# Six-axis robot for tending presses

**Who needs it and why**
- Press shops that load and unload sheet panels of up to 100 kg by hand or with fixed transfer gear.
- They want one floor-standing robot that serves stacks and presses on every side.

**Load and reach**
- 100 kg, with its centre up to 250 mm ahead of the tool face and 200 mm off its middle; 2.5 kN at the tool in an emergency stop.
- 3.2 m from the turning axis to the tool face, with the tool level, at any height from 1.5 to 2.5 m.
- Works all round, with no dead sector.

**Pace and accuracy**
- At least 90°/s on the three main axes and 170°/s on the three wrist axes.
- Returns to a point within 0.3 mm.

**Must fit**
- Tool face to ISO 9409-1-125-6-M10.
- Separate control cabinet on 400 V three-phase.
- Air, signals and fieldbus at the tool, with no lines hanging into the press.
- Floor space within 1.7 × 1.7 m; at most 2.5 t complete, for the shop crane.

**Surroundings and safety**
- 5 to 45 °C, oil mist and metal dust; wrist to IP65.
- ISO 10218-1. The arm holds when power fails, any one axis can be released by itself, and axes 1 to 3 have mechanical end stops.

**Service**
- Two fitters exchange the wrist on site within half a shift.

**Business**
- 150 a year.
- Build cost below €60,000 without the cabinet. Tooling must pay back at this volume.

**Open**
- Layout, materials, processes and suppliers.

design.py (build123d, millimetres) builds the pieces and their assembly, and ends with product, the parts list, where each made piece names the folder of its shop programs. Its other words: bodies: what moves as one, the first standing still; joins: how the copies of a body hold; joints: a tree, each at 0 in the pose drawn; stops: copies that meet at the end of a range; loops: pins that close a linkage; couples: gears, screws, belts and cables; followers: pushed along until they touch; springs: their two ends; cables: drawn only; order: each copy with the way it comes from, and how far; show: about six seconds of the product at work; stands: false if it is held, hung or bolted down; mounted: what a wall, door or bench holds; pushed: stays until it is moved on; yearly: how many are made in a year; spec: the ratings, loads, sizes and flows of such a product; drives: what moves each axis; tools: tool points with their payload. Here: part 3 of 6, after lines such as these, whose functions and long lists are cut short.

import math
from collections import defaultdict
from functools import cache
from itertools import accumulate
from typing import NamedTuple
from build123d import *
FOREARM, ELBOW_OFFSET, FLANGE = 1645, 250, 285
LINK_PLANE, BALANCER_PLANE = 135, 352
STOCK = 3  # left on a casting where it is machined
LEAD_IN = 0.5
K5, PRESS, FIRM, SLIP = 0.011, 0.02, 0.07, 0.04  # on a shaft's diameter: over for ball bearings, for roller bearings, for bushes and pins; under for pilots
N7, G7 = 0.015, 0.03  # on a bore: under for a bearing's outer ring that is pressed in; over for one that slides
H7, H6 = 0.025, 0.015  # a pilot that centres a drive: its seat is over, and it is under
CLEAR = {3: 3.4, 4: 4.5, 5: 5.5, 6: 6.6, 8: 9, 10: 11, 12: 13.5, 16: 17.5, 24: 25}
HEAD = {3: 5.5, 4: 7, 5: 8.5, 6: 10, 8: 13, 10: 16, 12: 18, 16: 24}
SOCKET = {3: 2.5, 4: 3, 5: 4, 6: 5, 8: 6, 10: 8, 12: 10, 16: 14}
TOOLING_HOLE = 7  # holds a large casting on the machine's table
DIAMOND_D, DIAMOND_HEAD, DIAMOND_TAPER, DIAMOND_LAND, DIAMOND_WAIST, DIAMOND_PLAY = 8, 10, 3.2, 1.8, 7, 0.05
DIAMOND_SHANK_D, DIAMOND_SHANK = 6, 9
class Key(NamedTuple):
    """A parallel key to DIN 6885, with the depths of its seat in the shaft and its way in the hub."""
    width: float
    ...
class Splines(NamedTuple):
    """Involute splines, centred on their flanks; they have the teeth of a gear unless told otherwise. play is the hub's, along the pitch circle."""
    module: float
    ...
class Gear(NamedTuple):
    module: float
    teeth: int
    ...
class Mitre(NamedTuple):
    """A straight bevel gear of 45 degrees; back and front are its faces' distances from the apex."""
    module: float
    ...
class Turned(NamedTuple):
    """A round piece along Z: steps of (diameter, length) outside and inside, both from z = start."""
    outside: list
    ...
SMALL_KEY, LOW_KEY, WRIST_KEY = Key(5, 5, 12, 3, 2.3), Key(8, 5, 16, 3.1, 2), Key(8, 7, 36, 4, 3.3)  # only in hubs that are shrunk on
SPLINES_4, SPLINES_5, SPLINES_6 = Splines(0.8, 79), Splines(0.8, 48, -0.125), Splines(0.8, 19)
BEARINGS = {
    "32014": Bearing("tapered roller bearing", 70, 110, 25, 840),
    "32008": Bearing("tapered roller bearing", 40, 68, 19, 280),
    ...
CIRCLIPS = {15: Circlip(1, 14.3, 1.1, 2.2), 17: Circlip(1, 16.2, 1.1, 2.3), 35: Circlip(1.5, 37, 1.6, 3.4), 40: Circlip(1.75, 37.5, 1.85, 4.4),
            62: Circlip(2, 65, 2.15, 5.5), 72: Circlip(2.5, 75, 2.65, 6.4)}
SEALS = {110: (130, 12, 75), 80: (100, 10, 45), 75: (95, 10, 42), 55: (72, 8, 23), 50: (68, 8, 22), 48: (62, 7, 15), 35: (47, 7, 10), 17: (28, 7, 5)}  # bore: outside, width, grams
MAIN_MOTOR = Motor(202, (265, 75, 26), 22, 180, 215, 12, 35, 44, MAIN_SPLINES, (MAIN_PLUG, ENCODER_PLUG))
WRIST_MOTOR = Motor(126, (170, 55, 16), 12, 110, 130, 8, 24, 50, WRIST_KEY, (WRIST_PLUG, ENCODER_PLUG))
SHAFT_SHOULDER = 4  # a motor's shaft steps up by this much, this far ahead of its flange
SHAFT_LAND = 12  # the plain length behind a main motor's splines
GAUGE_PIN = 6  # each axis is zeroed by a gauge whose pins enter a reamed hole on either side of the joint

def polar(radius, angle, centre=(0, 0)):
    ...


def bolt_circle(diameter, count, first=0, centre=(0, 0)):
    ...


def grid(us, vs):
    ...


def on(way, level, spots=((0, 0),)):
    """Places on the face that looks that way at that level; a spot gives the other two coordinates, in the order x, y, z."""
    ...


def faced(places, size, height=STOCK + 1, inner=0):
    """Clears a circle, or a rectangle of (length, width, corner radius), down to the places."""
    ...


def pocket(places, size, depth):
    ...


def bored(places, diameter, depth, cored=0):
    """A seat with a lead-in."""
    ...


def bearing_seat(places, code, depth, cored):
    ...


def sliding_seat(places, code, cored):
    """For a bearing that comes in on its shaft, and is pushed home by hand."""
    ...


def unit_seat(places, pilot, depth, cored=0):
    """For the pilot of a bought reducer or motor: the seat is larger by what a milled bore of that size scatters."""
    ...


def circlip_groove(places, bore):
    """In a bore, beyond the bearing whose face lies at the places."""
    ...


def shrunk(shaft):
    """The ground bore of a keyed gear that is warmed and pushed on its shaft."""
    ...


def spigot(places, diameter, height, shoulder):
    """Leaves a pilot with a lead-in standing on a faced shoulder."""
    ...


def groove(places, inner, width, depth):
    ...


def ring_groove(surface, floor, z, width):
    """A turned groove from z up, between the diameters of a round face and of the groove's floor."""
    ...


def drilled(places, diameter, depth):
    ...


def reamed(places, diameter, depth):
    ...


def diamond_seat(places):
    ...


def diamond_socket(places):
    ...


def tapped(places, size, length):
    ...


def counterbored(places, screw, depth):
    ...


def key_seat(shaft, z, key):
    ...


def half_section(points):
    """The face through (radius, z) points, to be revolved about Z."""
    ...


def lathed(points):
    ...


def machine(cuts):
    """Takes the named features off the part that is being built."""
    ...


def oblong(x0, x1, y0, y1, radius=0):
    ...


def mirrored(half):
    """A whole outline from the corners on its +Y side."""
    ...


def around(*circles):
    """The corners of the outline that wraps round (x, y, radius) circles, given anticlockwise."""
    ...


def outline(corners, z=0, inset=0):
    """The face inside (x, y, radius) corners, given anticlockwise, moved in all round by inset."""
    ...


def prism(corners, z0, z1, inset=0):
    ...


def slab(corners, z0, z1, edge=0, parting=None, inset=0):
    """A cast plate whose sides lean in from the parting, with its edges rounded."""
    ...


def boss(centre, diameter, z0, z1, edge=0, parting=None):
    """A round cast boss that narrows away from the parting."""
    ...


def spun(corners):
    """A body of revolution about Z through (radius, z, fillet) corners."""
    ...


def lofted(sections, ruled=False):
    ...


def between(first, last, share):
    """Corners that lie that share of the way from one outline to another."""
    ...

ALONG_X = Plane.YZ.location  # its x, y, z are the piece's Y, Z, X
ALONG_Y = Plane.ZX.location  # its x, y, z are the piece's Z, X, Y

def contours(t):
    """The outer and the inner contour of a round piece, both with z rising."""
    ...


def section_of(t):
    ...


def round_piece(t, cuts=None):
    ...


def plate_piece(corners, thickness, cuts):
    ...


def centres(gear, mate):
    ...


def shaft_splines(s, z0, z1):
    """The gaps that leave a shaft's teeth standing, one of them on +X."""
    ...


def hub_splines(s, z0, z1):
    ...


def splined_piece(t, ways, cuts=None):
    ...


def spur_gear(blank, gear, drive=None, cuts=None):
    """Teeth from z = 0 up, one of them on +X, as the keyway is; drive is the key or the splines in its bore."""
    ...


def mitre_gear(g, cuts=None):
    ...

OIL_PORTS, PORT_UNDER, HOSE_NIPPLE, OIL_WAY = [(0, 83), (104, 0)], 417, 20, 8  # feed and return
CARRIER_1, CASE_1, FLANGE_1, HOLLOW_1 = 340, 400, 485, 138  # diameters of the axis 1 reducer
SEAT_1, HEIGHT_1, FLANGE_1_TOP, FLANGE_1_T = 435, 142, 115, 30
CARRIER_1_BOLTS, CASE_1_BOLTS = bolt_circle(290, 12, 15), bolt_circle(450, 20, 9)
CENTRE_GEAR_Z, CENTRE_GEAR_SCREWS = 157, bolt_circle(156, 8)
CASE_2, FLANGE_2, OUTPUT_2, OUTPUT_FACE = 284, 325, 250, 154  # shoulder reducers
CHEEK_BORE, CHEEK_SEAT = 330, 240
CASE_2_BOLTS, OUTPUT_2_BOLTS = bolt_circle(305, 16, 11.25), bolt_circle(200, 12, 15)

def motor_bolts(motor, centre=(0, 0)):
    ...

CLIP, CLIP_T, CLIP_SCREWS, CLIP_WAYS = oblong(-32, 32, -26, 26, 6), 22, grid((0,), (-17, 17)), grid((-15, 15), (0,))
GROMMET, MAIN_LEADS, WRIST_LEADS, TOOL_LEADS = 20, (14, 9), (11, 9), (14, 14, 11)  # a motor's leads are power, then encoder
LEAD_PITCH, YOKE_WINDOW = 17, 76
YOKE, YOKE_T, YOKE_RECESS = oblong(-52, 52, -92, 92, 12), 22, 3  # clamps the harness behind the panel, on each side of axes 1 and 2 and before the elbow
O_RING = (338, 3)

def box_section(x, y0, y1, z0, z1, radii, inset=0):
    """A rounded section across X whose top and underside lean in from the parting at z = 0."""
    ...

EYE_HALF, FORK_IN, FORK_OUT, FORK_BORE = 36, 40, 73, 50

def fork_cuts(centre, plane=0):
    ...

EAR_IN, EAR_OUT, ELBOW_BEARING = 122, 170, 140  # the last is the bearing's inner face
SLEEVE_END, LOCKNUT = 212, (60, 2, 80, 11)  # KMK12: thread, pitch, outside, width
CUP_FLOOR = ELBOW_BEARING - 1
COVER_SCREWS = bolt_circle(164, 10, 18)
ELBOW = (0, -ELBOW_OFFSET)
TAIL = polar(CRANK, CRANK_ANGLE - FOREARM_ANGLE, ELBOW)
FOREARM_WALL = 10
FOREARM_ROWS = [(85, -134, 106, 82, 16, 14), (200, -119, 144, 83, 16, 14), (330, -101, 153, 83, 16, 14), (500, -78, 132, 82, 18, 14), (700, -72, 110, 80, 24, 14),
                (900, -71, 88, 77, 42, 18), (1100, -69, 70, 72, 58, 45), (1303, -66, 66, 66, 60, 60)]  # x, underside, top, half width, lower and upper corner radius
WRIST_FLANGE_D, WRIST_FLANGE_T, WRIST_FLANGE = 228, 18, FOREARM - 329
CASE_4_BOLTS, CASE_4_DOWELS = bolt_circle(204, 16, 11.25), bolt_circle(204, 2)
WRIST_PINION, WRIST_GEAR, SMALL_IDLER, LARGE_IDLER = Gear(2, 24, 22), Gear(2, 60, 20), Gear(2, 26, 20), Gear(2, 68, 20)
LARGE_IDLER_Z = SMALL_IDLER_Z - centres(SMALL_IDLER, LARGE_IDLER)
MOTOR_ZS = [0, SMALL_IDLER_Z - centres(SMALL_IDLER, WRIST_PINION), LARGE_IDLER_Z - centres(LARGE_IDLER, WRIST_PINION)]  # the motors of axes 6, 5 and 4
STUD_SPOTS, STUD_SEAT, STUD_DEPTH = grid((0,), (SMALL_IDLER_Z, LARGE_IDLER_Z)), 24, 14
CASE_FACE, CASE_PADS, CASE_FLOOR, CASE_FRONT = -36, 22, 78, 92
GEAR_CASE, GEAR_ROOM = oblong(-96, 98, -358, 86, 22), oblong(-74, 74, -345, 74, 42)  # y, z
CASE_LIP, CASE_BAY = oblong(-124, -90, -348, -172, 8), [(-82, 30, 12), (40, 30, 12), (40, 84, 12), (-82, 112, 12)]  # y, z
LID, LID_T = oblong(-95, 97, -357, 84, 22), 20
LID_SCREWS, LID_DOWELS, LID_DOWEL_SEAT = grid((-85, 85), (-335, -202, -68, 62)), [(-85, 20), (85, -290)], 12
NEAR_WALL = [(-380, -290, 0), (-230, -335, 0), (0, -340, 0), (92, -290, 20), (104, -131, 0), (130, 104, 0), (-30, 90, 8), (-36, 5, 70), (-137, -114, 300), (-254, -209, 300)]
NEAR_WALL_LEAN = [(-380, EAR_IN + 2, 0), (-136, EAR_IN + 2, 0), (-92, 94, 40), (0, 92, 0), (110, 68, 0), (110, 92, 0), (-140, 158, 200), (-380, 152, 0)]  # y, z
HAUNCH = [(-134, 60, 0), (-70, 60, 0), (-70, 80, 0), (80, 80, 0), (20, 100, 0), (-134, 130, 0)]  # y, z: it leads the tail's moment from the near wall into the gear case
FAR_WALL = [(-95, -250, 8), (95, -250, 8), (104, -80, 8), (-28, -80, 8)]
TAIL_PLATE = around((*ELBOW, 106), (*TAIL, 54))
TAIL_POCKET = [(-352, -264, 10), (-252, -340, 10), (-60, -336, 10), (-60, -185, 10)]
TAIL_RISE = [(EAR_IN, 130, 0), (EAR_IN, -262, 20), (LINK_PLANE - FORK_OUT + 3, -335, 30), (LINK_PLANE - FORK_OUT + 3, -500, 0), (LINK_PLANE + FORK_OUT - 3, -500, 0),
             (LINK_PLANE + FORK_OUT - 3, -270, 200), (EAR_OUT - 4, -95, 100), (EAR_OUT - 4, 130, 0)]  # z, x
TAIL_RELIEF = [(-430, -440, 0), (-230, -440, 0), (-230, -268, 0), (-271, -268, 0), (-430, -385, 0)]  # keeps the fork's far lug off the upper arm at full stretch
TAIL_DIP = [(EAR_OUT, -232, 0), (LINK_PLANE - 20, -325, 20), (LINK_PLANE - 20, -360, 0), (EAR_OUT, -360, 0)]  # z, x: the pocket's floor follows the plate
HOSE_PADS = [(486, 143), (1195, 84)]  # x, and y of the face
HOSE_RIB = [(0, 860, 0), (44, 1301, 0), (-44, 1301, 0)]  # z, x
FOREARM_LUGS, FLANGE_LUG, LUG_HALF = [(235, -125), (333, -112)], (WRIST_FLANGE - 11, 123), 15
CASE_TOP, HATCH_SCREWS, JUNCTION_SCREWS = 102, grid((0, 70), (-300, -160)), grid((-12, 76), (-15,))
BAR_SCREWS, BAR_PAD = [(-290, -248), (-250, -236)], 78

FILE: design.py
FOREARM_CUTS = {
    "tooling holes in the lugs": drilled(on("+Z", LUG_HALF, [*FOREARM_LUGS, FLANGE_LUG]), TOOLING_HOLE, 2 * LUG_HALF + 1),
    "tooling holes in the tail": drilled(on("-Z", EAR_IN, grid((-125,), (-285, -255))), TOOLING_HOLE, 36),
    "tooling holes in the lip": drilled(on("+X", CASE_FRONT, grid((-111,), range(-335, -175, 30))), TOOLING_HOLE, CASE_FRONT - CASE_FLOOR + 1),
    "gauge hole": reamed(on("+Z", WRIST_FLANGE_D / 2, [(WRIST_FLANGE - 8, 0)]), GAUGE_PIN, 8),
    "near ear face": faced(on("+Z", EAR_OUT, [ELBOW]), 192, 8, inner=80),
    "near elbow bearing seat": bearing_seat(on("+Z", EAR_OUT, [ELBOW]), "32014", EAR_OUT - CUP_FLOOR, 92),
    "near seal seat": bored(on("+Z", CUP_FLOOR, [ELBOW]), 100, CUP_FLOOR - EAR_IN + 1, 92),
    "far ear face": faced(on("-Z", -EAR_OUT, [ELBOW]), 220, inner=80),
    "far elbow bearing seat": bearing_seat(on("-Z", -EAR_OUT, [ELBOW]), "32014", EAR_OUT - CUP_FLOOR, 92),
    "far seal seat": bored(on("-Z", -CUP_FLOOR, [ELBOW]), 100, CUP_FLOOR - EAR_IN + 1, 92),
    **fork_cuts(TAIL, LINK_PLANE),
    "wrist flange": faced(on("+X", WRIST_FLANGE), WRIST_FLANGE_D + 10, inner=90),
    "wrist dowel": reamed(on("+X", WRIST_FLANGE, CASE_4_DOWELS[:1]), 8, WRIST_FLANGE_T + 1),
    "wrist pin": diamond_seat(on("+X", WRIST_FLANGE, CASE_4_DOWELS[1:])),
    "gear case face": faced(on("-X", CASE_FACE, [(1, -136)]), (204, 452, 22)),
    "bearing pad": faced(on("-X", CASE_PADS), 130, inner=76),
    "stud pads": faced(on("-X", CASE_PADS, STUD_SPOTS), 56),
    "axis 4 bearing seat": sliding_seat(on("-X", CASE_PADS), "61816", 84),
    "axis 4 seal seat": bored(on("-X", CASE_PADS + BEARINGS["61816"].width), 95, 12, 84),
    "stud seats": bored(on("-X", CASE_PADS, STUD_SPOTS), STUD_SEAT, STUD_DEPTH),
    "grease ports": tapped(on("-Z", -358, grid((20,), (-22, 22))), 10, 17),
    "vent port": tapped(on("-Z", -358, [(-12, 0)]), 10, 17),
    "ridge of the hose pad": faced(on("+Z", -14, [(HOSE_PADS[0][0], HOSE_PADS[0][1] + 12)]), (72, 24, 11), 28),
    "lid dowel": reamed(on("-X", CASE_FACE, LID_DOWELS[:1]), 8, LID_DOWEL_SEAT),
    "lid pin": diamond_seat(on("-X", CASE_FACE, LID_DOWELS[1:])),
    "lid screws": tapped(on("-X", CASE_FACE, LID_SCREWS), 8, 18),
    "wrist screws": drilled(on("+X", WRIST_FLANGE, CASE_4_BOLTS), CLEAR[10], WRIST_FLANGE_T + 1),
    "cover screws": tapped([p for way, z in (("+Z", EAR_OUT), ("-Z", -EAR_OUT)) for p in on(way, z, [(x, y - ELBOW_OFFSET) for x, y in COVER_SCREWS])], 8, 20),
    "hose clamp threads": tapped([p for x, y in HOSE_PADS for p in on("+Y", y, grid((x,), (-30, 30)))], 6, 8),
    "top screws": tapped(on("+Y", CASE_TOP, HATCH_SCREWS + JUNCTION_SCREWS), 6, 14),
    "bracket screws": tapped(on("-Z", BAR_PAD, BAR_SCREWS), 8, 18),
}


def forearm_tube(inset=0):
    rows = list(FOREARM_ROWS)
    if inset:
        rows[0], rows[-1] = between([rows[0], rows[-1]], [rows[1], rows[-2]], 0.18)
    return [box_section(x, y0, y1, -half, half, (low, high), inset) for x, y0, y1, half, low, high in rows]


@cache
def forearm_skin():
    back = WRIST_FLANGE - WRIST_FLANGE_T
    lean_to = ALONG_X * prism([(-135, -140, 0), (-90, -140, 0), (96, -76, 0), (96, 80, 0), (-135, 135, 0)], CASE_FRONT - 10, 102)
    with BuildPart() as skin:
        add(slab(TAIL_PLATE, 0, 250, parting=0, inset=-3) & ALONG_Y * prism(TAIL_RISE, -400, 0))
        add(lofted([outline(TAIL_POCKET, EAR_OUT - 18, 3), outline(TAIL_POCKET, 220)], ruled=True), mode=Mode.SUBTRACT)
        add(prism(TAIL_RELIEF, 0, EAR_IN), mode=Mode.SUBTRACT)
        add(boss(TAIL, 86, LINK_PLANE - FORK_OUT - STOCK, LINK_PLANE + FORK_OUT + STOCK))
        add(boss(ELBOW, 190, EAR_IN + 4, EAR_OUT + STOCK, parting=0))
        add(slab(NEAR_WALL, 0, 200, parting=0, inset=-2) & ALONG_X * prism(NEAR_WALL_LEAN, -400, 200))
        add(ALONG_Y * prism(TAIL_DIP, -400, 0) & slab(TAIL_POCKET, 100, EAR_OUT, parting=EAR_OUT, inset=5), mode=Mode.SUBTRACT)
        add(prism([(-520, -420, 0), (-190, -420, 0), (-362, -276, 30), (-362, -220, 0), (-520, -220, 0)], LINK_PLANE - FORK_IN, LINK_PLANE + FORK_IN), mode=Mode.SUBTRACT)
        add([ALONG_X * prism(GEAR_CASE, CASE_FACE - STOCK, CASE_FRONT), ALONG_X * prism(CASE_LIP, CASE_FLOOR, CASE_FRONT)])
        add(ALONG_X * prism(HAUNCH, CASE_FACE + 8, CASE_FRONT - 2) - ALONG_X * prism([(-140, 50, 0), (-90, 50, 0), (-106, 98, 40), (-140, 126, 0)], -50, 100))
        add([lean_to, slab(FAR_WALL, -EAR_IN - 26, -EAR_IN - 2, 4), boss(ELBOW, 212, -EAR_OUT - STOCK, -EAR_IN, parting=0)])
        add(ALONG_Y * prism(oblong(-320, 20, -26, 88, 10), 90, CASE_TOP))
        add(slab(around((*BAR_SCREWS[0], 15), (*BAR_SCREWS[1], 15)), BAR_PAD, EAR_IN + 8, parting=EAR_IN + 8))
        loft(forearm_tube())
        add(ALONG_X * spun([(0, back - 12, 0), (58, back - 12, 0), (76, back, 0), (WRIST_FLANGE_D / 2, back, 3), (WRIST_FLANGE_D / 2, WRIST_FLANGE + STOCK, 0), (0, WRIST_FLANGE + STOCK, 0)]))
        add(ALONG_Y * prism(HOSE_RIB, 40, 100) & slab([(850, 30, 0), (1320, 30, 0), (1320, 71, 0), (850, 91, 0)], -50, 50))
        add([slab(oblong(x - 25, x + 25, y - 45, y + stock, 6), -48, 48, 3) for (x, y), stock in zip(HOSE_PADS, (0.3, 0))])
        add([slab(around((x, y, 10), (x, y + 16, 16)), -LUG_HALF, LUG_HALF) for x, y in FOREARM_LUGS])
        add(Pos(*FLANGE_LUG) * slab(oblong(-9, 9, -16, 10, 3), -LUG_HALF, LUG_HALF))
    return skin.part

@cache
def forearm_room():
    with BuildPart() as room:
        loft(forearm_tube(FOREARM_WALL))
        add(ALONG_X * lathed([(0, 60), (30, 60), (30, 1200), (47, 1250), (47, WRIST_FLANGE + 20), (0, WRIST_FLANGE + 20)]))
        pads = [boss(spot, size, CASE_PADS - STOCK, 90, parting=90) for spot, size in zip([(0, 0), *STUD_SPOTS], (122, 46, 46))]
        web = prism(oblong(-6, 6, LARGE_IDLER_Z, -45), CASE_PADS + 6, 90)
        add(ALONG_X * (prism(GEAR_ROOM, CASE_FACE - 20, CASE_FLOOR) + prism(CASE_BAY, CASE_FACE + 32, CASE_FLOOR) - [*pads, web]))
        add(ALONG_X * lathed([(0, 0), (44, 0), (44, 125), (0, 125)]))
        add(Pos(*ELBOW) * lathed([(0, -190), (47, -190), (47, 190), (0, 190)]))
    return room.part


def make_forearm():
    with BuildPart() as forearm:
        add(forearm_skin())
        add(forearm_room(), mode=Mode.SUBTRACT)
        machine(FOREARM_CUTS)
    return forearm.part


MOTOR_SPOTS = grid((0,), MOTOR_ZS)
LID_CUTS = {
    "motor pilots": unit_seat(on("-Z", 0, MOTOR_SPOTS), WRIST_MOTOR.pilot, 4, 50),
    "shaft holes": pocket(on("+Z", LID_T, MOTOR_SPOTS), 60, LID_T),  # each motor comes out with its pinion or coupling
    "bearing seat": sliding_seat(on("+Z", LID_T), "61810", 58),
    "seal seat": bored(on("+Z", LID_T - BEARINGS["61810"].width), 62, 7.5, 58),
    "stud seat": bored(on("+Z", LID_T, STUD_SPOTS[:1]), STUD_SEAT, STUD_DEPTH),
    "dowel hole": reamed(on("-Z", 0, LID_DOWELS[:1]), 8, LID_T + 1),
    "clocking hole": diamond_socket(on("+Z", LID_T, LID_DOWELS[1:])),
    "screw holes": drilled(on("-Z", 0, LID_SCREWS), CLEAR[8], LID_T + 1),
    "motor screws": tapped(on("-Z", 0, [s for spot in MOTOR_SPOTS for s in motor_bolts(WRIST_MOTOR, spot)]), 8, LID_T + 3),
}
USER_PLATE, USER_PLATE_T = oblong(-315, -145, -15, 125, 10), 4  # z, x
USER_PLATE_CUTS = {"screw holes": pocket(on("+Z", USER_PLATE_T, [s[::-1] for s in HATCH_SCREWS]), CLEAR[6], USER_PLATE_T)}
BAR_AT, BAR_WIDTH, BAR_T, BAR_CAP_T, BAR_SEAT = (-323, -146), 40, 32, 12, 2
BAR, BAR_LEADS = oblong(0, 226, -BAR_WIDTH / 2, BAR_WIDTH / 2, 3), TOOL_LEADS + 3 * WRIST_LEADS[::-1]
BAR_WAYS, BAR_CAP_SCREWS = [36 + GROMMET * k for k in range(len(BAR_LEADS))], grid((10, 218), (0,))
BAR_END_SCREWS = grid((-11, 11), (BAR_T - GROMMET / 2,))
BAR_BRACKET, BAR_BRACKET_T = around((*BAR_SCREWS[0], 16), (*BAR_SCREWS[1], 16), (*BAR_AT, 30)), 6
BAR_ANGLE = 150  # the way in which the leads pass the bar
BAR_BRACKET_CUTS = {"screw holes": pocket(on("+Z", BAR_BRACKET_T, BAR_SCREWS + [polar(y, BAR_ANGLE, BAR_AT) for y, _ in BAR_END_SCREWS]), CLEAR[8], BAR_BRACKET_T)}
BAR_CUTS = {
    "grommet window": pocket(on("+Z", BAR_T, [(BAR_WAYS[4], 0)]), (GROMMET * len(BAR_LEADS), BAR_WIDTH + 24, 11), GROMMET - BAR_SEAT),
    "grommet seat": pocket(on("+Z", BAR_T - GROMMET + BAR_SEAT, [(BAR_WAYS[4], 0)]), (GROMMET * len(BAR_LEADS), CLIP_T + 0.2, 4), BAR_SEAT),
    "cap screws": tapped(on("+Z", BAR_T, BAR_CAP_SCREWS), 6, 11),
    "end screws": tapped(on("-X", 0, BAR_END_SCREWS), 8, 17),
}
BAR_CAP_CUTS = {"screw holes": drilled(on("+Z", BAR_CAP_T, BAR_CAP_SCREWS), CLEAR[6], BAR_CAP_T + 1)}


def make_gear_case_lid():
    return plate_piece(LID, LID_T, LID_CUTS)


def make_user_plate():
    return plate_piece(USER_PLATE, USER_PLATE_T, USER_PLATE_CUTS)


def make_harness_bracket():
    return plate_piece(BAR_BRACKET, BAR_BRACKET_T, BAR_BRACKET_CUTS)


def make_harness_bar():
    return plate_piece(BAR, BAR_T, BAR_CUTS)


def make_harness_cap():
    return plate_piece(BAR, BAR_CAP_T, BAR_CAP_CUTS)


# The three long shafts stay in the forearm. Their splined ends stand out of its flange and enter the wrist's sockets one after the other,
# 38, 32 and 26 mm before the flanges meet, each motor being jogged until its teeth find their ways; they slide there as the forearm warms.
ROD_BEARING, MITRE_SHAFT_END, MITRE_KEY = 40, 52, 63.5  # in the large bevel gear, from its apex
ROD_STEP = ROD_BEARING + BEARINGS["6202"].width
LARGE_MITRE, SMALL_MITRE = Mitre(3, 32, 75, 36, shrunk(30), LOW_KEY, (46, 19), (35 - N7, ROD_STEP - 36)), Mitre(3, 17, 34, 17.5, shrunk(15), SMALL_KEY)
LARGE_MITRE_CUTS = {
    "circlip groove": circlip_groove(on("+Z", LARGE_MITRE.back - ROD_BEARING), 35),
    "puller threads": tapped(on("+Z", LARGE_MITRE.back - LARGE_MITRE.front, grid((0,), (-26, 26))), 6, 10),
}
MOTOR_X = CASE_FACE - LID_T
PLANE_5, PLANE_4 = CASE_FACE + 4, CASE_PADS - 4 - WRIST_GEAR.width  # the rear faces of the two rows of gears
LAND_4 = (65.5, 32)  # gear 4 is shrunk on this land of its tube, ahead of the splines, so the two run as one shaft
GEAR_4_BLANK = Turned([(WRIST_GEAR.tip_d, WRIST_GEAR.width), (85, 4), (80 + K5, 10), (75, 16), (74, 52)],
                      [(72 - N7, 12), (68, 10), (66, 14), (SPLINES_4.bore, 33), (shrunk(LAND_4[0]), LAND_4[1] + 1)])
GEAR_5_BLANK = Turned([(48, 8.5), (50 + K5, 7), (54, 4), (WRIST_GEAR.tip_d, WRIST_GEAR.width), (55, PLANE_4 - PLANE_5 - WRIST_GEAR.width), (50 + K5, 12), (50 - SLIP, 12), (49, 56)],
                      [(42, 87.5), (SPLINES_5.bore, 42)], start=-19.5)
CHEEK_GEAR, CHEEK_IDLER = Gear(2.5, 20, 18), Gear(2.5, 40, 18)
CHEEK_CENTRES = centres(CHEEK_GEAR, CHEEK_IDLER)
CHEEK_BLANK = Turned([(CHEEK_GEAR.tip_d, CHEEK_GEAR.width)], [(shrunk(15), CHEEK_GEAR.width)])
CHEEK_IDLER_BLANK = Turned([(CHEEK_IDLER.tip_d, CHEEK_IDLER.width)], [(32 - N7, CHEEK_IDLER.width)])
IDLER_STUD, STUD_CLIP = Turned([(15 + 2 * PRESS, STUD_DEPTH), (19, 4), (15 + K5, 21)], start=-STUD_DEPTH), 22
CASE_STUD = IDLER_STUD._replace(outside=[(STUD_SEAT + FIRM, STUD_DEPTH), *IDLER_STUD.outside[1:]])
CROSS_SHAFT = Turned([(15 + K5, 33.5), (20, 30), (15 + K5, 35)], start=SMALL_MITRE.front)  # on two 6202, 41 apart: 0.8 kN at rated torque and 2 kN at the peak
CROSS_KEYS = (26, 105)
CROSS_SHAFT_CUTS = {f"key seat {k + 1}": key_seat(15 + K5, z, SMALL_KEY) for k, z in enumerate(CROSS_KEYS)}
MITRE_SHIM, MITRE_SPACER, GEAR_SHIM = Turned([(21, 6)], [(15.1, 6)]), Turned([(35, 13)], [(30 + SLIP, 13)]), Turned([(20, 6)], [(15.1, 6)])
# In the wrist's neck, from the apex: the large bevel gear's hollow shaft runs on two bearings 142 apart, and the small one's spindle runs inside it.
SOCKET_5, SOCKET_6, REAR_BEARING, FRONT_BEARING, SPINDLE_BEARING, SPINDLE_SEAL = -258, -222, -242, -101, -218, -185
BOLT_SEAT_4 = 11  # the axis 4 reducer's carrier and input begin this far from the forearm's flange
ENGAGED, END_FLOAT = {4: 38, 5: 32, 6: 26}, 0.5  # at each end of a shaft
SOCKET_DEPTH, SOCKET_RELIEF = {axis: ENGAGED[axis] + END_FLOAT for axis in (5, 6)}, 6  # the teeth run out into a relief at the socket's floor
SOCKETS = {axis: (splines, mouth, mouth + SOCKET_DEPTH[axis] - SOCKET_RELIEF / 2) for axis, splines, mouth in ((5, SPLINES_5, SOCKET_5), (6, SPLINES_6, SOCKET_6))}
RELIEFS = {axis: {"inner relief": ring_groove(s.bore, s.size + 0.4, end - SOCKET_RELIEF / 2, SOCKET_RELIEF)} for axis, (s, _, end) in SOCKETS.items()}
BEVEL_SHAFT = Turned([(48, REAR_BEARING - SOCKET_5), (50 + K5, 12), (56, 20), (46, 30), (38, 79), (30 + K5, -MITRE_SHAFT_END - FRONT_BEARING)],
                     [(SPLINES_5.bore, SOCKET_DEPTH[5]), (37 - N7, SPINDLE_BEARING + 7 - SOCKET_5 - SOCKET_DEPTH[5]), (33, 25), (28 - 2 * PRESS, 8), (18, 126)], start=SOCKET_5)
BEVEL_SHAFT_CUTS = RELIEFS[5] | {"key seat": key_seat(30 + K5, -MITRE_KEY, LOW_KEY)}
BEVEL_SPINDLE = Turned([(25 + K5, 11), (28, 22), (17, 138), (15 + K5, ROD_STEP - SMALL_MITRE.front)],
                       [(SPLINES_6.bore, SOCKET_DEPTH[6]), (0, -SMALL_MITRE.front - SOCKET_6 - SOCKET_DEPTH[6])], start=SOCKET_6)
BEVEL_SPINDLE_CUTS = RELIEFS[6] | {"key seat": key_seat(15 + K5, -CROSS_KEYS[0], SMALL_KEY)}
# At a third and two thirds of their length the rod is steadied in the axis 5 tube, and that in the stiff axis 4 tube: together they whirl only above 4,000 rpm; the rod runs to 3,125.
# A steady is a sealed ball bearing between a shoulder and a circlip, in a ring that slides into the drawn bore on two O-rings; so each shaft draws out with its bearings.
STEADIES, STEADY_WIDTH, STEADY_PLAY = (490, 950), 10, 0.3
STEADY_GROOVES, STEADY_GROOVE, STEADY_SQUEEZED = (1.8, 6.1), 2.1, 1.2  # for a cord of 1.5
HOB_RUN_OUT, SHAFT_LEAD_IN, BORE_LEAD_IN, PASSING = 12, 1, (0.45, 2), 0.03


class Shaft(NamedTuple):
    """Tube or bar from x0 to x1 on axis 4; splined gives the teeth's length at each end, and steady the bearing that it carries."""
    stock: float
    bore: float
    x0: float
    x1: float
    splines: Splines
    splined: tuple
    steady: str = ""


SHAFT_4 = Shaft(66, 57, 36, WRIST_FLANGE + BOLT_SEAT_4 + ENGAGED[4], SPLINES_4, (20, ENGAGED[4]))
SHAFT_5 = Shaft(41, 31, 38 + END_FLOAT, FOREARM + SOCKET_5 + ENGAGED[5], SPLINES_5, (29, ENGAGED[5]), "61808")
SHAFT_6 = Shaft(18, 0, MOTOR_X + WRIST_MOTOR.shaft_length + END_FLOAT, FOREARM + SOCKET_6 + ENGAGED[6], SPLINES_6, (30, ENGAGED[6]), "61803")


def splined_ends(s):
    return (s.x0, s.x0 + s.splined[0] + 2), (s.x1 - s.splined[1] - 2, s.x1)


def shaft_blank(s):
    """From each end: teeth, a neck for the hob, and a length that the bearing passes over to its seat."""
    rear, front = ([(s.splines.tip_d, length), (round(s.splines.root_d - 0.1, 1), HOB_RUN_OUT)] for length in s.splined)
    if s.steady:
        b = BEARINGS[s.steady]
        for steps, reach in ((rear, STEADIES[0] - s.x0), (front, s.x1 - STEADIES[1])):
            steps += [(b.bore - PASSING, reach - steps[0][1] - HOB_RUN_OUT - b.width - 5), (b.bore + K5, b.width + 5)]
    else:
        rear.append((LAND_4[0] + K5, LAND_4[1]))
    length = s.x1 - s.x0
    return Turned([*rear, (s.stock, length - sum(part for _, part in rear + front)), *front[::-1]], [(s.bore, length)], s.x0, 0)


def shaft_contours(s):
    """Both ends have a lead-in, outside and in the bore, and the necks have sides of 45 degrees."""
    t = shaft_blank(s)
    square, chamfered = contours(t)[0], contours(t._replace(edge=SHAFT_LEAD_IN))[0]
    for floor, top, way in ((2, 1, 1), (3, 4, -1), (-3, -2, -1), (-4, -5, 1)):
        square[floor] = (square[floor][0], square[floor][1] + way * (square[top][0] - square[floor][0]))
    r, (wide, deep) = s.bore / 2, BORE_LEAD_IN
    inner = [(r + wide, s.x0), (r, s.x0 + deep), (r, s.x1 - deep), (r + wide, s.x1)] if s.bore else contours(t)[1]
    return chamfered[:2] + square[1:-1] + chamfered[-2:], inner


def shaft_cuts(s):
    if not s.steady:
        return {}
    b = BEARINGS[s.steady]
    clip = CIRCLIPS[b.bore]
    return {f"{end} circlip groove": ring_groove(b.bore, clip.groove, x, clip.groove_width)
            for end, x in (("rear", STEADIES[0] - b.width - clip.groove_width), ("front", STEADIES[1] + b.width))}


def drive_shaft(s):
    outer, inner = shaft_contours(s)
    with BuildPart() as shaft:
        revolve(half_section(outer + inner[::-1]), Axis.Z)
        for end in splined_ends(s):
            add(shaft_splines(s.splines, *end), mode=Mode.SUBTRACT)
        machine(shaft_cuts(s))
    return shaft.part


def steady_ring(s, tube):
    """The ring round that shaft's bearing, with z = 0 at its open end, and its grooves."""
    b, outside = BEARINGS[s.steady], tube.bore - STEADY_PLAY
    return (Turned([(outside, STEADY_WIDTH)], [(b.outside - N7, b.width), (b.outside - 3, STEADY_WIDTH - b.width)]),
            {f"O-ring groove {k + 1}": ring_groove(outside, tube.bore - 2 * STEADY_SQUEEZED, z, STEADY_GROOVE) for k, z in enumerate(STEADY_GROOVES)})


def pinion_face(plane):
    return plane + (WRIST_GEAR.width + WRIST_PINION.width) / 2


def motor_pinion_blank(plane):
    """It is shrunk on the motor's shaft, up to the shoulder."""
    length = pinion_face(plane) - MOTOR_X - SHAFT_SHOULDER
    return Turned([(WRIST_PINION.tip_d, WRIST_PINION.width), (42, length - WRIST_PINION.width)], [(shrunk(WRIST_MOTOR.shaft), length)])


def idler_blank(gear):
    return Turned([(gear.tip_d, gear.width)], [(28, 2), (32 - N7, gear.width - 2)])


def make_axis_4_shaft():
    return drive_shaft(SHAFT_4)


def make_axis_5_shaft():
    return drive_shaft(SHAFT_5)


def make_axis_6_shaft():
    return drive_shaft(SHAFT_6)


def make_tube_steady():
    return round_piece(*steady_ring(SHAFT_5, SHAFT_4))


def make_rod_steady():
    return round_piece(*steady_ring(SHAFT_6, SHAFT_5))


def make_bevel_shaft():
    return splined_piece(BEVEL_SHAFT, hub_splines(*SOCKETS[5]), BEVEL_SHAFT_CUTS)


def make_bevel_spindle():
    return splined_piece(BEVEL_SPINDLE, hub_splines(*SOCKETS[6]), BEVEL_SPINDLE_CUTS)


def make_axis_4_pinion():
    return spur_gear(motor_pinion_blank(PLANE_4), WRIST_PINION, WRIST_KEY)


def make_axis_5_pinion():
    return spur_gear(motor_pinion_blank(PLANE_5), WRIST_PINION, WRIST_KEY)


def make_axis_4_gear():
    return spur_gear(GEAR_4_BLANK, WRIST_GEAR, SPLINES_4)


def make_axis_5_gear():
    return spur_gear(GEAR_5_BLANK, WRIST_GEAR, SPLINES_5)


def make_axis_4_idler():
    return spur_gear(idler_blank(LARGE_IDLER), LARGE_IDLER)


def make_small_idler():
    return spur_gear(idler_blank(SMALL_IDLER), SMALL_IDLER)


def make_cheek_gear():
    return spur_gear(CHEEK_BLANK, CHEEK_GEAR, SMALL_KEY)


def make_cheek_idler():
    return spur_gear(CHEEK_IDLER_BLANK, CHEEK_IDLER)


def make_large_bevel_gear():
    return mitre_gear(LARGE_MITRE, LARGE_MITRE_CUTS)


def make_small_bevel_gear():
    return mitre_gear(SMALL_MITRE)


def grooved_stud(t):
    clip = CIRCLIPS[15]
    return round_piece(t, {"circlip groove": groove(on("+Z", STUD_CLIP + clip.groove_width), clip.groove, 1, clip.groove_width)})


def make_idler_stud():
    return grooved_stud(IDLER_STUD)


def make_gear_case_stud():
    return grooved_stud(CASE_STUD)


def make_cross_shaft():
    return round_piece(CROSS_SHAFT, CROSS_SHAFT_CUTS)


def make_bevel_shim():
    return round_piece(MITRE_SHIM)


def make_gear_shim():
    return round_piece(GEAR_SHIM)


def make_bevel_spacer():
    return round_piece(MITRE_SPACER)


# ================================================================ wrist, with its origin where axes 4, 5 and 6 meet
NECK_FACE, NECK_D, NECK_FLOOR, NECK_SHOULDER = -268, 122, -110, FRONT_BEARING + BEARINGS["6006"].width
NECK_BLEND = [(-150, 44, 0), (-92, 44, 0), (-92, 88, 0), (-112, 88, 0), (-120, 65, 14), (-150, 58, 0)]  # x, z: from the neck up to the reducer's flange
# The ring carries the bevel shaft's rear bearing, whose circlip takes the gear's thrust; pressing it in closes its bore to size
NECK_RING_SEAT = 100
NECK_RING = Turned([(NECK_RING_SEAT + 0.05, 32)], [(72 + G7, 32)], start=-260)
NECK_RING_CUTS = {"inner circlip groove": ring_groove(72, CIRCLIPS[72].groove, REAR_BEARING - CIRCLIPS[72].groove_width, CIRCLIPS[72].groove_width)}
OUTPUT_4_BOLTS = bolt_circle(134, 12, 15)
WRIST_D, WRIST_FACE, CASE_5, OUTPUT_5, OUTPUT_5_FACE = 272, 112, 190, 212, 155
CASE_5_BOLTS = bolt_circle(250, 16, 11.25)
HUB_END, WRIST_HUB, HUB_SHOULDER, CHEEK_INSIDE = -97, -92, -80, -67
SEAL_SLEEVE = Turned([(55, CHEEK_INSIDE - HUB_SHOULDER)], [(shrunk(50), CHEEK_INSIDE - HUB_SHOULDER)], start=HUB_SHOULDER)  # the axis 5 seal runs on it
CROSS_SEAT = 40  # the inner face of a cross shaft's first bearing
BUFFER_PLACES = [Plane((-232, side * 92, 0), x_dir=(0, 0, 1), z_dir=(*polar(1, side * 30), 0)).location for side in (1, -1)]
WRIST_HOLDS = bolt_circle(244, 4, 45)
WRIST_HOUSING_CUTS = {
    "tooling holes": drilled(on("+Z", WRIST_FACE - 6, WRIST_HOLDS), TOOLING_HOLE, 16),
    "hub face": faced(on("-Z", HUB_END), 70),
    "hub": spigot(on("-Z", HUB_END), BEARINGS["61910"].bore + K5, SEAL_SLEEVE.end - HUB_END, 96),
    "cross shaft bearing seat": bearing_seat(on("-Z", HUB_END), "6202", -HUB_END - CROSS_SEAT, 26),
    "hub circlip groove": circlip_groove(on("-Z", WRIST_HUB), 35),
    "reducer face": faced(on("+Z", WRIST_FACE), WRIST_D + 10, inner=170),
    "reducer seat": unit_seat(on("+Z", WRIST_FACE), CASE_5, 38, CASE_5 - 8),
    "neck face": faced(on("-X", NECK_FACE), 184, inner=80),
    "neck pilot": unit_seat(on("-X", NECK_FACE), 104, 5, 92),
    "neck ring seat": bored(on("-X", NECK_FACE + 5), NECK_RING_SEAT, NECK_RING.end - NECK_FACE - 5, 90),
    "neck bearing seat": bearing_seat(on("-X", NECK_FLOOR), "6006", NECK_SHOULDER - NECK_FLOOR, 40),
    "neck seal seat": bored(on("-X", NECK_SHOULDER), 47, 8, 40),
    "grease port": tapped(on("+X", 99), 16, 22),  # on axis 4: the press's ram reaches the bevel gears through it
    "gauge holes": reamed(on("+Z", 86, [(NECK_FACE + 8, 0)]) + on("-X", -WRIST_D / 2, [(0, WRIST_FACE - 8)]), GAUGE_PIN, 8),
    "reducer screws": tapped(on("+Z", WRIST_FACE, CASE_5_BOLTS), 8, 22),
    "neck screws": tapped(on("-X", NECK_FACE, OUTPUT_4_BOLTS), 10, 18),
    "buffer studs": tapped(BUFFER_PLACES, 8, 14),
}


@cache
def wrist_housing_skin():
    rim, top, hub = WRIST_D / 2, WRIST_FACE + STOCK, HUB_END - STOCK
    with BuildPart() as skin:
        add(spun([(0, hub, 0), (30, hub, 0), (31, -65, 0), (88, -63, 22), (97, 0, 100), (100, 58, 20), (112, 94, 6), (rim, 94, 3), (rim, top, 0), (0, top, 0)]))
        add(ALONG_X * spun([(0, NECK_FACE - STOCK, 0), (86, NECK_FACE - STOCK, 0), (86, -250, 8), (NECK_D / 2, -213, 25), (NECK_D / 2, -50, 0), (0, -50, 0)]))
        add([place * boss((0, 0), 46, -32, 0, 3, parting=-32) for place in BUFFER_PLACES])
        add(Plane.XZ * slab(NECK_BLEND, -36, 36))
        add([boss(spot, 18, WRIST_FACE - 6, top + 1, parting=top + 1) for spot in WRIST_HOLDS], mode=Mode.SUBTRACT)
    return skin.part


@cache
def wrist_housing_room():
    seat = CASE_5 / 2 - STOCK
    with BuildPart() as room:
        add(spun([(0, HUB_END - 15, 0), (14, HUB_END - 15, 0), (14, 4 - CROSS_SEAT, 0), (24, 4 - CROSS_SEAT, 2), (27, -54, 3), (82, -54, 20), (82, 50, 10), (seat, 68, 4), (seat, 130, 0), (0, 130, 0)]))
        add(ALONG_X * boss((0, 0), 62, -90, NECK_SHOULDER + 11, 2, parting=-90), mode=Mode.SUBTRACT)
        add(ALONG_X * spun([(0, -290, 0), (47, -290, 0), (47, -222, 0), (50, -210, 0), (50, NECK_FLOOR, 6), (20.5, NECK_FLOOR, 0), (20.5, -60, 0), (0, -60, 0)]))
    return room.part


def make_wrist_housing():
    with BuildPart() as housing:
        add(wrist_housing_skin())
        add(wrist_housing_room(), mode=Mode.SUBTRACT)
        machine(WRIST_HOUSING_CUTS)
    return housing.part


def make_seal_sleeve():
    return round_piece(SEAL_SLEEVE)


def make_neck_ring():
    return round_piece(NECK_RING, NECK_RING_CUTS)


HAND_MITRE = 2 * CHEEK_CENTRES  # the second bevel pair's apex, along axis 6
HAND_FACE, HAND_D, CASE_6, OUTPUT_6, OUTPUT_6_FACE = 225, 238, 232, 150, 268
CASE_6_CIRCLE, CASE_6_COUNT, FLANGE_6_T = 210, 24, 8  # the screws' heads show in notches round the reducer
CASE_6_BOLTS = bolt_circle(CASE_6_CIRCLE, CASE_6_COUNT, 180 / CASE_6_COUNT)
FAR_CHEEK, FAR_CHEEK_FACE = around((0, 0, 100), (HAND_MITRE - 5, 0, 68)), -120
FAR_ROOM = around((0, 0, 52), (CHEEK_CENTRES, -6, 50), (HAND_MITRE, 0, 36), (CHEEK_CENTRES, 6, 50))
FAR_SCREWS = [polar(84, a) for a in (90, 150, 210, 270)] + grid((80,), (-69, 69)) + grid((160,), (-55, 55))
CHEEK_PORT = (-111, -107)  # x, z
BRIDGE_FACE = OUTPUT_5_FACE - 4
HAND_BRIDGE = mirrored([(181, 50, 150), (168, 98, 8), (141, 98, 8)])
BRIDGE_SCREWS = [polar(330, a, (-166, 0)) for a in range(-15, 16, 5)]
TILT_BODY_CUTS = {
    "cover face": faced(on("-Z", FAR_CHEEK_FACE, [(49, 0)]), (330, 216, 12), 12),
    "seat of bearing and seal": bearing_seat(on("-Z", WRIST_HUB - 2), "61910", CHEEK_INSIDE - WRIST_HUB - 1, 64),
    "stud pad": faced(on("-Z", WRIST_HUB - 2, [(CHEEK_CENTRES, 0)]), 36),
    "cross shaft boss": faced(on("-Z", HUB_END, [(HAND_MITRE, 0)]), 50, inner=24),
    "cross shaft bearing seat": bearing_seat(on("-Z", HUB_END, [(HAND_MITRE, 0)]), "6202", -HUB_END - CROSS_SEAT, 26),
    "circlip groove": circlip_groove(on("-Z", WRIST_HUB, [(HAND_MITRE, 0)]), 35),
    "grease port": tapped(on("+Y", 50, [(133, 0)]), 10, 14),
    "cheek port": tapped(on("-X", CHEEK_PORT[0], [(0, CHEEK_PORT[1])]), 10, 15)._replace(depth=62),
    "idler stud hole": reamed(on("-Z", WRIST_HUB - 2, [(CHEEK_CENTRES, 0)]), 15, 16),
    "reducer face": faced(on("+X", HAND_FACE), HAND_D + 10, inner=120),
    "reducer pilot": unit_seat(on("+X", HAND_FACE), 170, 6, 130),
    "bridge face": pocket(on("+X", 183, [(0, BRIDGE_FACE + 12)]), (228, 24, 11), 45),
    "cover screws": tapped(on("-Z", FAR_CHEEK_FACE, FAR_SCREWS), 6, 14),
    "reducer screws": tapped(on("+X", HAND_FACE, CASE_6_BOLTS), 8, 15),
    "cheek screws": tapped(on("+Z", BRIDGE_FACE, BRIDGE_SCREWS), 10, 22),
    "gauge hole": reamed(on("+Y", HAND_D / 2, [(HAND_FACE - 11, 0)]), GAUGE_PIN, 8),
}


@cache
def tilt_body_skin():
    rim, face = HAND_D / 2, HAND_FACE + STOCK
    with BuildPart() as skin:
        add(ALONG_X * spun([(0, 110, 0), (50, 110, 14), (50, 172, 10), (84, 200, 6), (rim, 200, 4), (rim, face, 0), (0, face, 0)]))
        add(slab(FAR_CHEEK, FAR_CHEEK_FACE - STOCK, CHEEK_INSIDE, 6, parting=FAR_CHEEK_FACE - STOCK))
        add(boss((HAND_MITRE + 2, 0), 76, -75, -20))
        add(slab(oblong(CHEEK_PORT[0] - 0.2, -90, -16, 16, 5), FAR_CHEEK_FACE - STOCK, CHEEK_PORT[1] + 14, 3, parting=FAR_CHEEK_FACE - STOCK))
        add(prism(HAND_BRIDGE, 0, BRIDGE_FACE + STOCK) & ALONG_X * prism([(-40, 10, 0), (40, 10, 0), (100, 120, 0), (100, 170, 0), (-100, 170, 0), (-100, 120, 0)], 100, 200))
        add([prism(oblong(170, 205, y - 6, y + 6), 30, 94) for y in (-34, 34)])
    return skin.part


@cache
def tilt_body_room():
    with BuildPart() as room:
        add(ALONG_X * spun([(0, 120, 0), (40, 120, 6), (40, 180, 8), (68, 206, 8), (68, 245, 0), (0, 245, 0)]))
        add(prism(FAR_ROOM, FAR_CHEEK_FACE - 22, WRIST_HUB - 2))
        add([boss((CHEEK_CENTRES, 0), 30, WRIST_HUB - 2 - STOCK, -70, parting=0), boss((HAND_MITRE, 0), 50, HUB_END - STOCK, -70, parting=0)], mode=Mode.SUBTRACT)
        add(boss((HAND_MITRE, 0), 50, -50, 4 - CROSS_SEAT, parting=-50), mode=Mode.SUBTRACT)
        add([boss((HAND_MITRE, 0), 29, HUB_END - 15, -20), boss((HAND_MITRE, 0), 54, 4 - CROSS_SEAT, -20), boss((0, 0), 66, HUB_END - 15, -55)])
    return room.part


def make_tilt_body():
    with BuildPart() as body:
        add(tilt_body_skin())
        add(tilt_body_room(), mode=Mode.SUBTRACT)
        machine(TILT_BODY_CUTS)
    return body.part


NEAR_CHEEK, NEAR_CHEEK_TOP = around((0, 0, 132), (150, -80, 24), (160, -32, 26), (160, 32, 26), (150, 80, 24)), 202
SMALL_SCREWS = [polar(95, group + a) for group in (60, 180, 300) for a in (-30, -15, 0, 15, 30)]
LARGE_SCREWS = [polar(76, group + a) for group in (60, 180, 300) for a in (-10, 10)]
GREASE_PLUG = (80, 0)
NEAR_CHEEK_HOLDS, HOLD_SEAT = SMALL_SCREWS[2::5], OUTPUT_5_FACE + 6  # three screw holes start as tooling holes, with cast seats for the heads
WRIST_CHEEK_CUTS = {
    "tooling holes": drilled(on("-Z", HOLD_SEAT, NEAR_CHEEK_HOLDS), TOOLING_HOLE, NEAR_CHEEK_TOP - HOLD_SEAT + 1),
    "inner face": faced(on("-Z", BRIDGE_FACE, [(25, 0)]), (336, 286, 40)),
    "reducer seat": unit_seat(on("-Z", BRIDGE_FACE), OUTPUT_5, 4),
    "small counterbores": counterbored(on("+Z", NEAR_CHEEK_TOP, SMALL_SCREWS + [GREASE_PLUG]), 8, 12),
    "large counterbores": counterbored(on("+Z", NEAR_CHEEK_TOP, LARGE_SCREWS), 10, 12),
    "bridge counterbores": counterbored(on("+Z", NEAR_CHEEK_TOP, BRIDGE_SCREWS), 10, 34),
    "small screws": drilled(on("-Z", OUTPUT_5_FACE, SMALL_SCREWS + [GREASE_PLUG]), CLEAR[8], 36),
    "large screws": drilled(on("-Z", OUTPUT_5_FACE, LARGE_SCREWS), CLEAR[10], 36),
    "bridge screws": drilled(on("-Z", BRIDGE_FACE, BRIDGE_SCREWS), CLEAR[10], 18),
    "gauge hole": reamed(on("-X", -132, [(0, BRIDGE_FACE + 16)]), GAUGE_PIN, 8),
}
COVER_T = 16
WRIST_COVER_CUTS = {
    "joint face": faced(on("+Z", 0, [(56, 0)]), (330, 216, 40)),
    "counterbores": counterbored(on("-Z", -COVER_T, FAR_SCREWS), 6, 7),
    "screw holes": drilled(on("+Z", 0, FAR_SCREWS), CLEAR[6], 10),
    "grease port": tapped(on("-Z", -COVER_T, [(38, 34)]), 10, COVER_T + 4),
}
# ISO 9409-1-125-6-M10: six M10 and a 10 H7 dowel hole on a 125 circle, and an 80 H7 pilot
TOOL_FLANGE = Turned([(CASE_6 - 2, 21)], [(OUTPUT_6, 4), (50, 9), (80, 8)], start=-4, edge=1)
FLANGE_SCREWS, FLANGE_DOWEL = bolt_circle(102, 12, 15), (-33, 0)
TOOL_FLANGE_CUTS = {
    "screw holes": drilled(on("+Z", TOOL_FLANGE.end, FLANGE_SCREWS), CLEAR[8], TOOL_FLANGE.end + 1),
    "tool threads": tapped(on("+Z", TOOL_FLANGE.end, bolt_circle(125, 6, 30)), 10, TOOL_FLANGE.end + 3),
    "tooling holes": drilled(on("+Z", TOOL_FLANGE.end, bolt_circle(200, 4, 45)), TOOLING_HOLE, 22),
    "counterbores": counterbored(on("+Z", TOOL_FLANGE.end, FLANGE_SCREWS), 8, 9),
    "dowel hole": reamed(on("+Z", TOOL_FLANGE.end, [(62.5, 0)]), 10, 10),
    "clocking hole": diamond_socket(on("-Z", 0, [FLANGE_DOWEL])),
    "gauge hole": reamed(on("+X", CASE_6 / 2 - 1, [(0, 7)]), GAUGE_PIN, 8),
}


@cache
def wrist_cheek_skin():
    low = BRIDGE_FACE - STOCK
    with BuildPart() as skin:
        add(slab(NEAR_CHEEK, low, NEAR_CHEEK_TOP, 16, parting=low))
        add(spun([(0, low - 1, 0), (104, low - 1, 0), (103, OUTPUT_5_FACE - 2.5, 0), (62, OUTPUT_5_FACE - 2.5, 0), (58, 184, 10), (0, 184, 0)]), mode=Mode.SUBTRACT)
        add([boss(spot, 15, low, HOLD_SEAT, parting=low) for spot in NEAR_CHEEK_HOLDS], mode=Mode.SUBTRACT)
        add(ALONG_Y * prism([(NEAR_CHEEK_TOP + 2, 108, 0), (NEAR_CHEEK_TOP + 2, 200, 0), (166, 200, 0)], -150, 150), mode=Mode.SUBTRACT)
    return skin.part


def make_wrist_cheek():
    with BuildPart() as cheek:
        add(wrist_cheek_skin())
        machine(WRIST_CHEEK_CUTS)
    return cheek.part


def wrist_cover_skin():
    return slab(FAR_CHEEK, -COVER_T, STOCK, 6, parting=STOCK)


def make_wrist_cover():
    with BuildPart() as cover:
        add(wrist_cover_skin())
        machine(WRIST_COVER_CUTS)
    return cover.part


def make_tool_flange():
    return round_piece(TOOL_FLANGE, TOOL_FLANGE_CUTS)


# ================================================================ bought parts, to catalogue sizes
@cache
def make_screw(size, length):
    with BuildPart() as screw:
        revolve(section_of(Turned([(size, length), (HEAD[size], size)], start=-length, edge=min(0.6, size / 10))), Axis.Z)
        with BuildSketch(Plane.XY.offset(size)):
            RegularPolygon(SOCKET[size] / 2, 6, major_radius=False)
        extrude(amount=-0.55 * size, mode=Mode.SUBTRACT)
    return screw.part


def hexagon(flats, height, bore=0):
    with BuildPart() as nut:
        with BuildSketch():
            RegularPolygon(flats / 2, 6, major_radius=False)
            if bore:
                Circle(bore / 2, mode=Mode.SUBTRACT)
        extrude(amount=height)
    return nut.part


def make_foot_bolt():
    return hexagon(36, 15) + round_piece(Turned([(24, 70)], start=-70, edge=0))


def make_ring(bore, outside, width, edge=0.3):
    return round_piece(Turned([(outside, width)], [(bore, width)], edge=edge))


def make_seal(bore):
    return make_ring(bore, *SEALS[bore][:2])


def make_dowel(size, length):
    return round_piece(Turned([(size, length)], edge=size / 10))

def make_diamond_pin():
    """Its origin is the middle of its shoulder, and the lands of its head lie on Y."""
    r, land, shank = (DIAMOND_D - DIAMOND_PLAY) / 2, DIAMOND_LAND / 2, (DIAMOND_SHANK_D + K5) / 2
    tip = r - DIAMOND_TAPER * math.tan(math.radians(15))
    relief = mirrored([(r + 1, r, 0), (land, r, 0), (DIAMOND_WAIST / 2, 0, 0)])
    with BuildPart() as pin:
        revolve(half_section([(0, -DIAMOND_SHANK), (shank - LEAD_IN, -DIAMOND_SHANK), (shank, LEAD_IN - DIAMOND_SHANK), (shank, 0), (r, 0),
                              (r, DIAMOND_HEAD - DIAMOND_TAPER), (tip, DIAMOND_HEAD), (0, DIAMOND_HEAD)]), Axis.Z)
        extrude([Rot(0, 0, turn) * outline(relief) for turn in (0, 180)], DIAMOND_HEAD, dir=(0, 0, 1), mode=Mode.SUBTRACT)
    return pin.part


def make_o_ring():
    """Drawn as squeezed into its groove."""
    return spun(oblong(O_RING[0] / 2, O_RING[0] / 2 + 3.4, 0, 2.4, 1.2))


def make_steady_o_ring(tube):
    """Drawn as squeezed between its groove and the tube's bore."""
    return spun(oblong(tube.bore / 2 - STEADY_SQUEEZED, tube.bore / 2, 0.2, STEADY_GROOVE - 0.2, 0.5))


def make_key(key):
    return ALONG_X * prism(oblong(-key.width / 2, key.width / 2, -key.length / 2, key.length / 2, key.width / 2), 0, key.height) + Part()


def make_bearing(code, ring):
    """The inner ring carries the balls or rollers, drawn as a band that runs in the outer ring's track."""
    b = BEARINGS[code]
    rim, track = (b.bore + share * (b.outside - b.bore) + 0.06 * (ring == "outer") for share in (0.32, 0.6))
    side = b.width / 4 - 0.02 * (ring == "outer")
    race = [(rim, side), (track, b.width - 2 * side), (track if "tapered" in b.kind else rim, side)]
    return round_piece(Turned(race, [(b.bore, b.width)], edge=0) if ring == "inner" else Turned([(b.outside, b.width)], race, edge=0))


def make_circlip(size):
    """Its lugs are left off"""
    clip = CIRCLIPS[size]
    bore = clip.groove - 2 * clip.band * (clip.groove > size)
    return make_ring(bore, bore + 2 * clip.band, clip.thickness, 0) - prism(oblong(0, size, -size / 10, size / 10), -1, 4)


def make_set_screw(size, length):
    return round_piece(Turned([(size, length)], start=-length, edge=0.6)) - Pos(0, 0, -0.4 * size) * hexagon(size / 2, size)


def make_grommet(lead):
    """Drawn as squeezed into its window and round its lead."""
    with BuildPart() as grommet:
        Box(GROMMET, GROMMET, CLIP_T, align=(Align.CENTER, Align.CENTER, Align.MIN))
        fillet(grommet.edges(), 4)
        Cylinder(lead / 2, 3 * CLIP_T, mode=Mode.SUBTRACT)
    return grommet.part


def make_harness_grommet():
    """Its ways close on leads of 9 to 14 and are drawn at the largest"""
    half, height = YOKE_WINDOW / 2, YOKE_T - YOKE_RECESS
    rows = [LEAD_PITCH * (k - 1.5) for k in range(4)]
    return plate_piece(oblong(-half, half, -half, half, 9), height, {"ways": pocket(on("+Z", height, grid(rows, rows)), 14, height)})


def make_hose_nipple():
    return hexagon(13, 5, 4) + round_piece(Turned([(8, 10), (7, HOSE_NIPPLE)], [(4, 10 + HOSE_NIPPLE)], start=-10))


def make_locknut():
    thread, _, outside, width = LOCKNUT
    with BuildPart() as nut:
        add(make_ring(thread, outside, width, 1))
        with PolarLocations(outside / 2, 4, 45):
            Box(6, 7, 3 * width, mode=Mode.SUBTRACT)
    return nut.part


MAIN_ROTOR_CUTS = {"end screw": tapped(on("+Z", MAIN_MOTOR.shaft_length), 8, 19)}
WRIST_SOCKETS = 26  # either side of a wrist motor's middle


def motor_sockets(m):
    """The mouths of the power and the encoder socket; the shaft points to +Z."""
    if m is MAIN_MOTOR:
        return on("-Y", -m.square / 2 - 14, grid((26, -30), (-48,)))
    return on("-Z", -42, grid((WRIST_SOCKETS, -WRIST_SOCKETS), (-m.square / 2 - 25,)))


def motor_can(m, z0, z1, cavity):
    """A length of the square frame, notched at its corners for the bolts."""
    half, notch = m.square / 2, m.bolt_circle / 2 / math.sqrt(2) - 1.3 * m.bolt
    quarter = [(half, notch - 4, 4), (notch, notch, 5), (notch - 4, half, 4)]
    corners = [(*polar(math.hypot(x, y), math.degrees(math.atan2(y, x)) + turn), r) for turn in (0, 90, 180, 270) for x, y, r in quarter]
    return prism(corners, z0, z1) - lathed(cavity)


def make_stator(m):
    half, length, shaft, bore = m.square / 2, m.lengths[0], (m.shaft + SHAFT_SHOULDER) / 2 + 0.05, 0.28 * m.square
    with BuildPart() as stator:
        add(motor_can(m, -length, -m.flange, [(0, 10 - length), (bore, 10 - length), (bore, -m.flange - 10), (0, -m.flange - 10)]))
        extrude(outline(oblong(-half, half, -half, half, m.bolt)), -m.flange, dir=(0, 0, 1))
        Cylinder((m.pilot - H6) / 2, 7)
        Cylinder(shaft, 3 * length, mode=Mode.SUBTRACT)
        for socket, plug in zip(motor_sockets(m), m.plugs):
            r = plug.thread / 2
            add(socket * lathed([(0, -28), (r, -28), (r, 0), (0, 0)]))
            add(socket * prism(oblong(-r - 2, r + 2, -28, r + 2), -30, -12))
        machine({"bolt holes": drilled(on("-Z", -m.flange, motor_bolts(m)), CLEAR[m.bolt], m.flange + 1)})
    return stator.part


def make_brake(m):
    top, bottom, disc = -m.lengths[0], -sum(m.lengths[:2]), 0.28 * m.square
    return motor_can(m, bottom, top, [(0, bottom), (8, bottom), (8, top - 16), (disc, top - 16), (disc, top), (0, top)])


def make_encoder(m):
    top, bottom = -sum(m.lengths[:2]), -sum(m.lengths)
    cap = slab([(*polar(0.41 * m.square, 22.5 + 45 * k), 12) for k in range(8)], bottom, top, 4, parting=top)
    return cap - [lathed([(0, top - 11), (8, top - 11), (8, top), (0, top)]), lathed([(0, bottom), (0.31 * m.square, bottom), (0.3 * m.square, bottom + 2), (0, bottom + 2)])]


def motor_key(m):
    return m.shaft_length - m.drive.length / 2 - 4


def make_rotor(m):
    stator, brake, _ = m.lengths
    drum = 0.56 * m.square - 2
    steps = [(15, brake - 5), (drum, 8), (m.shaft, 18), (drum, stator - m.flange - 22), (m.shaft + SHAFT_SHOULDER, m.flange + 11 + SHAFT_SHOULDER)]
    start, free = -stator - brake - 10, m.shaft_length - SHAFT_SHOULDER
    if isinstance(m.drive, Key):
        return round_piece(Turned([*steps, (m.shaft + K5, free)], start=start), {"key seat": key_seat(m.shaft + K5, motor_key(m), m.drive)})
    return splined_piece(Turned([*steps, (m.shaft + K5, SHAFT_LAND), (m.drive.tip_d, free - SHAFT_LAND)], start=start),
                         shaft_splines(m.drive, SHAFT_SHOULDER + SHAFT_LAND, m.shaft_length), MAIN_ROTOR_CUTS)


# Each cycloidal reducer is a case, a carrier on the unit's own main bearings and seal, and an input
FLANGE_2_Z, FLANGE_2_T, BOLT_SEAT_2 = CHEEK_SEAT - OUTPUT_FACE, 24, 104
OUTPUT_4_FACE = FOREARM + NECK_FACE - WRIST_FLANGE
REDUCERS = {
    "Axis 1 reducer carrier": (Turned([(CARRIER_1 - SLIP, HEIGHT_1)], [(180, 20), (HOLLOW_1, 80), (192, 42)], edge=1),
                               {"bolts": tapped(on("-Z", 0, CARRIER_1_BOLTS), 16, 30), "gear room": groove(on("+Z", HEIGHT_1), 196, 50, 6),
                                "drain": drilled(on("-Z", 0, OIL_PORTS[1:]), OIL_WAY, HEIGHT_1)}),
    "Axis 1 reducer case": (Turned([(CASE_1 - SLIP, 73), (FLANGE_1, FLANGE_1_T), (CASE_1 - SLIP, 27), (380, 10)], [(CARRIER_1 + 0.1, 130.5), (176, 9.5)], start=12, edge=1),
                            {"bolts": drilled(on("+Z", FLANGE_1_TOP, CASE_1_BOLTS), CLEAR[12], FLANGE_1_T + 1),
                             "oil ways": drilled(on("+Z", HEIGHT_1 + 10, bolt_circle(270, 6)), 2 * OIL_WAY, 11)}),
    "Axis 1 reducer input": (Turned([(190, 41.4), (175.9, 9.7), (190, 4.9), (136 - SLIP, 6)], [(120, 62)], start=CENTRE_GEAR_Z - 56),
                             {"screws": tapped(on("+Z", CENTRE_GEAR_Z, CENTRE_GEAR_SCREWS), 8, 16)}),
    "Shoulder reducer case": (Turned([(CASE_2 - H6, FLANGE_2_Z - 10), (FLANGE_2, FLANGE_2_T)], [(OUTPUT_2 + 0.1, FLANGE_2_Z + FLANGE_2_T - 10)], start=10, edge=1),
                              {"bolts": drilled(on("-Z", FLANGE_2_Z, CASE_2_BOLTS), CLEAR[12], FLANGE_2_T + 1)}),
    "Shoulder reducer carrier": (Turned([(OUTPUT_2 - H6, BOLT_SEAT_2)], [(0, 60), (62, 12), (54, 32)], edge=1),
                                 {"bolts": drilled(on("+Z", BOLT_SEAT_2, OUTPUT_2_BOLTS), CLEAR[16], BOLT_SEAT_2 + 1)}),
    "Axis 4 reducer case": (Turned([(WRIST_FLANGE_D, 55)], [(170.1, 55)], edge=1),
                            {"screws": tapped(on("-Z", 0, CASE_4_BOLTS), 10, 20), "dowel": reamed(on("-Z", 0, CASE_4_DOWELS[:1]), 8, 12),
                             "clocking hole": diamond_socket(on("-Z", 0, CASE_4_DOWELS[1:]))}),
    "Axis 4 reducer carrier": (Turned([(170, OUTPUT_4_FACE - BOLT_SEAT_4), (104 - SLIP, 4)], [(78.1, 9.9), (84.1, 20.2), (78.1, OUTPUT_4_FACE - BOLT_SEAT_4 - 26.1)], start=BOLT_SEAT_4),
                               {"screws": drilled(on("-Z", BOLT_SEAT_4, OUTPUT_4_BOLTS), CLEAR[10], 51)}),
    "Axis 5 reducer case": (Turned([(CASE_5 - SLIP, 36), (WRIST_D, 18), (226, 15)], [(160.1, 54), (OUTPUT_5 + 0.2, 15)], start=WRIST_FACE - 36, edge=1),
                            {"screws": drilled(on("-Z", WRIST_FACE, CASE_5_BOLTS), CLEAR[8], 19)}),
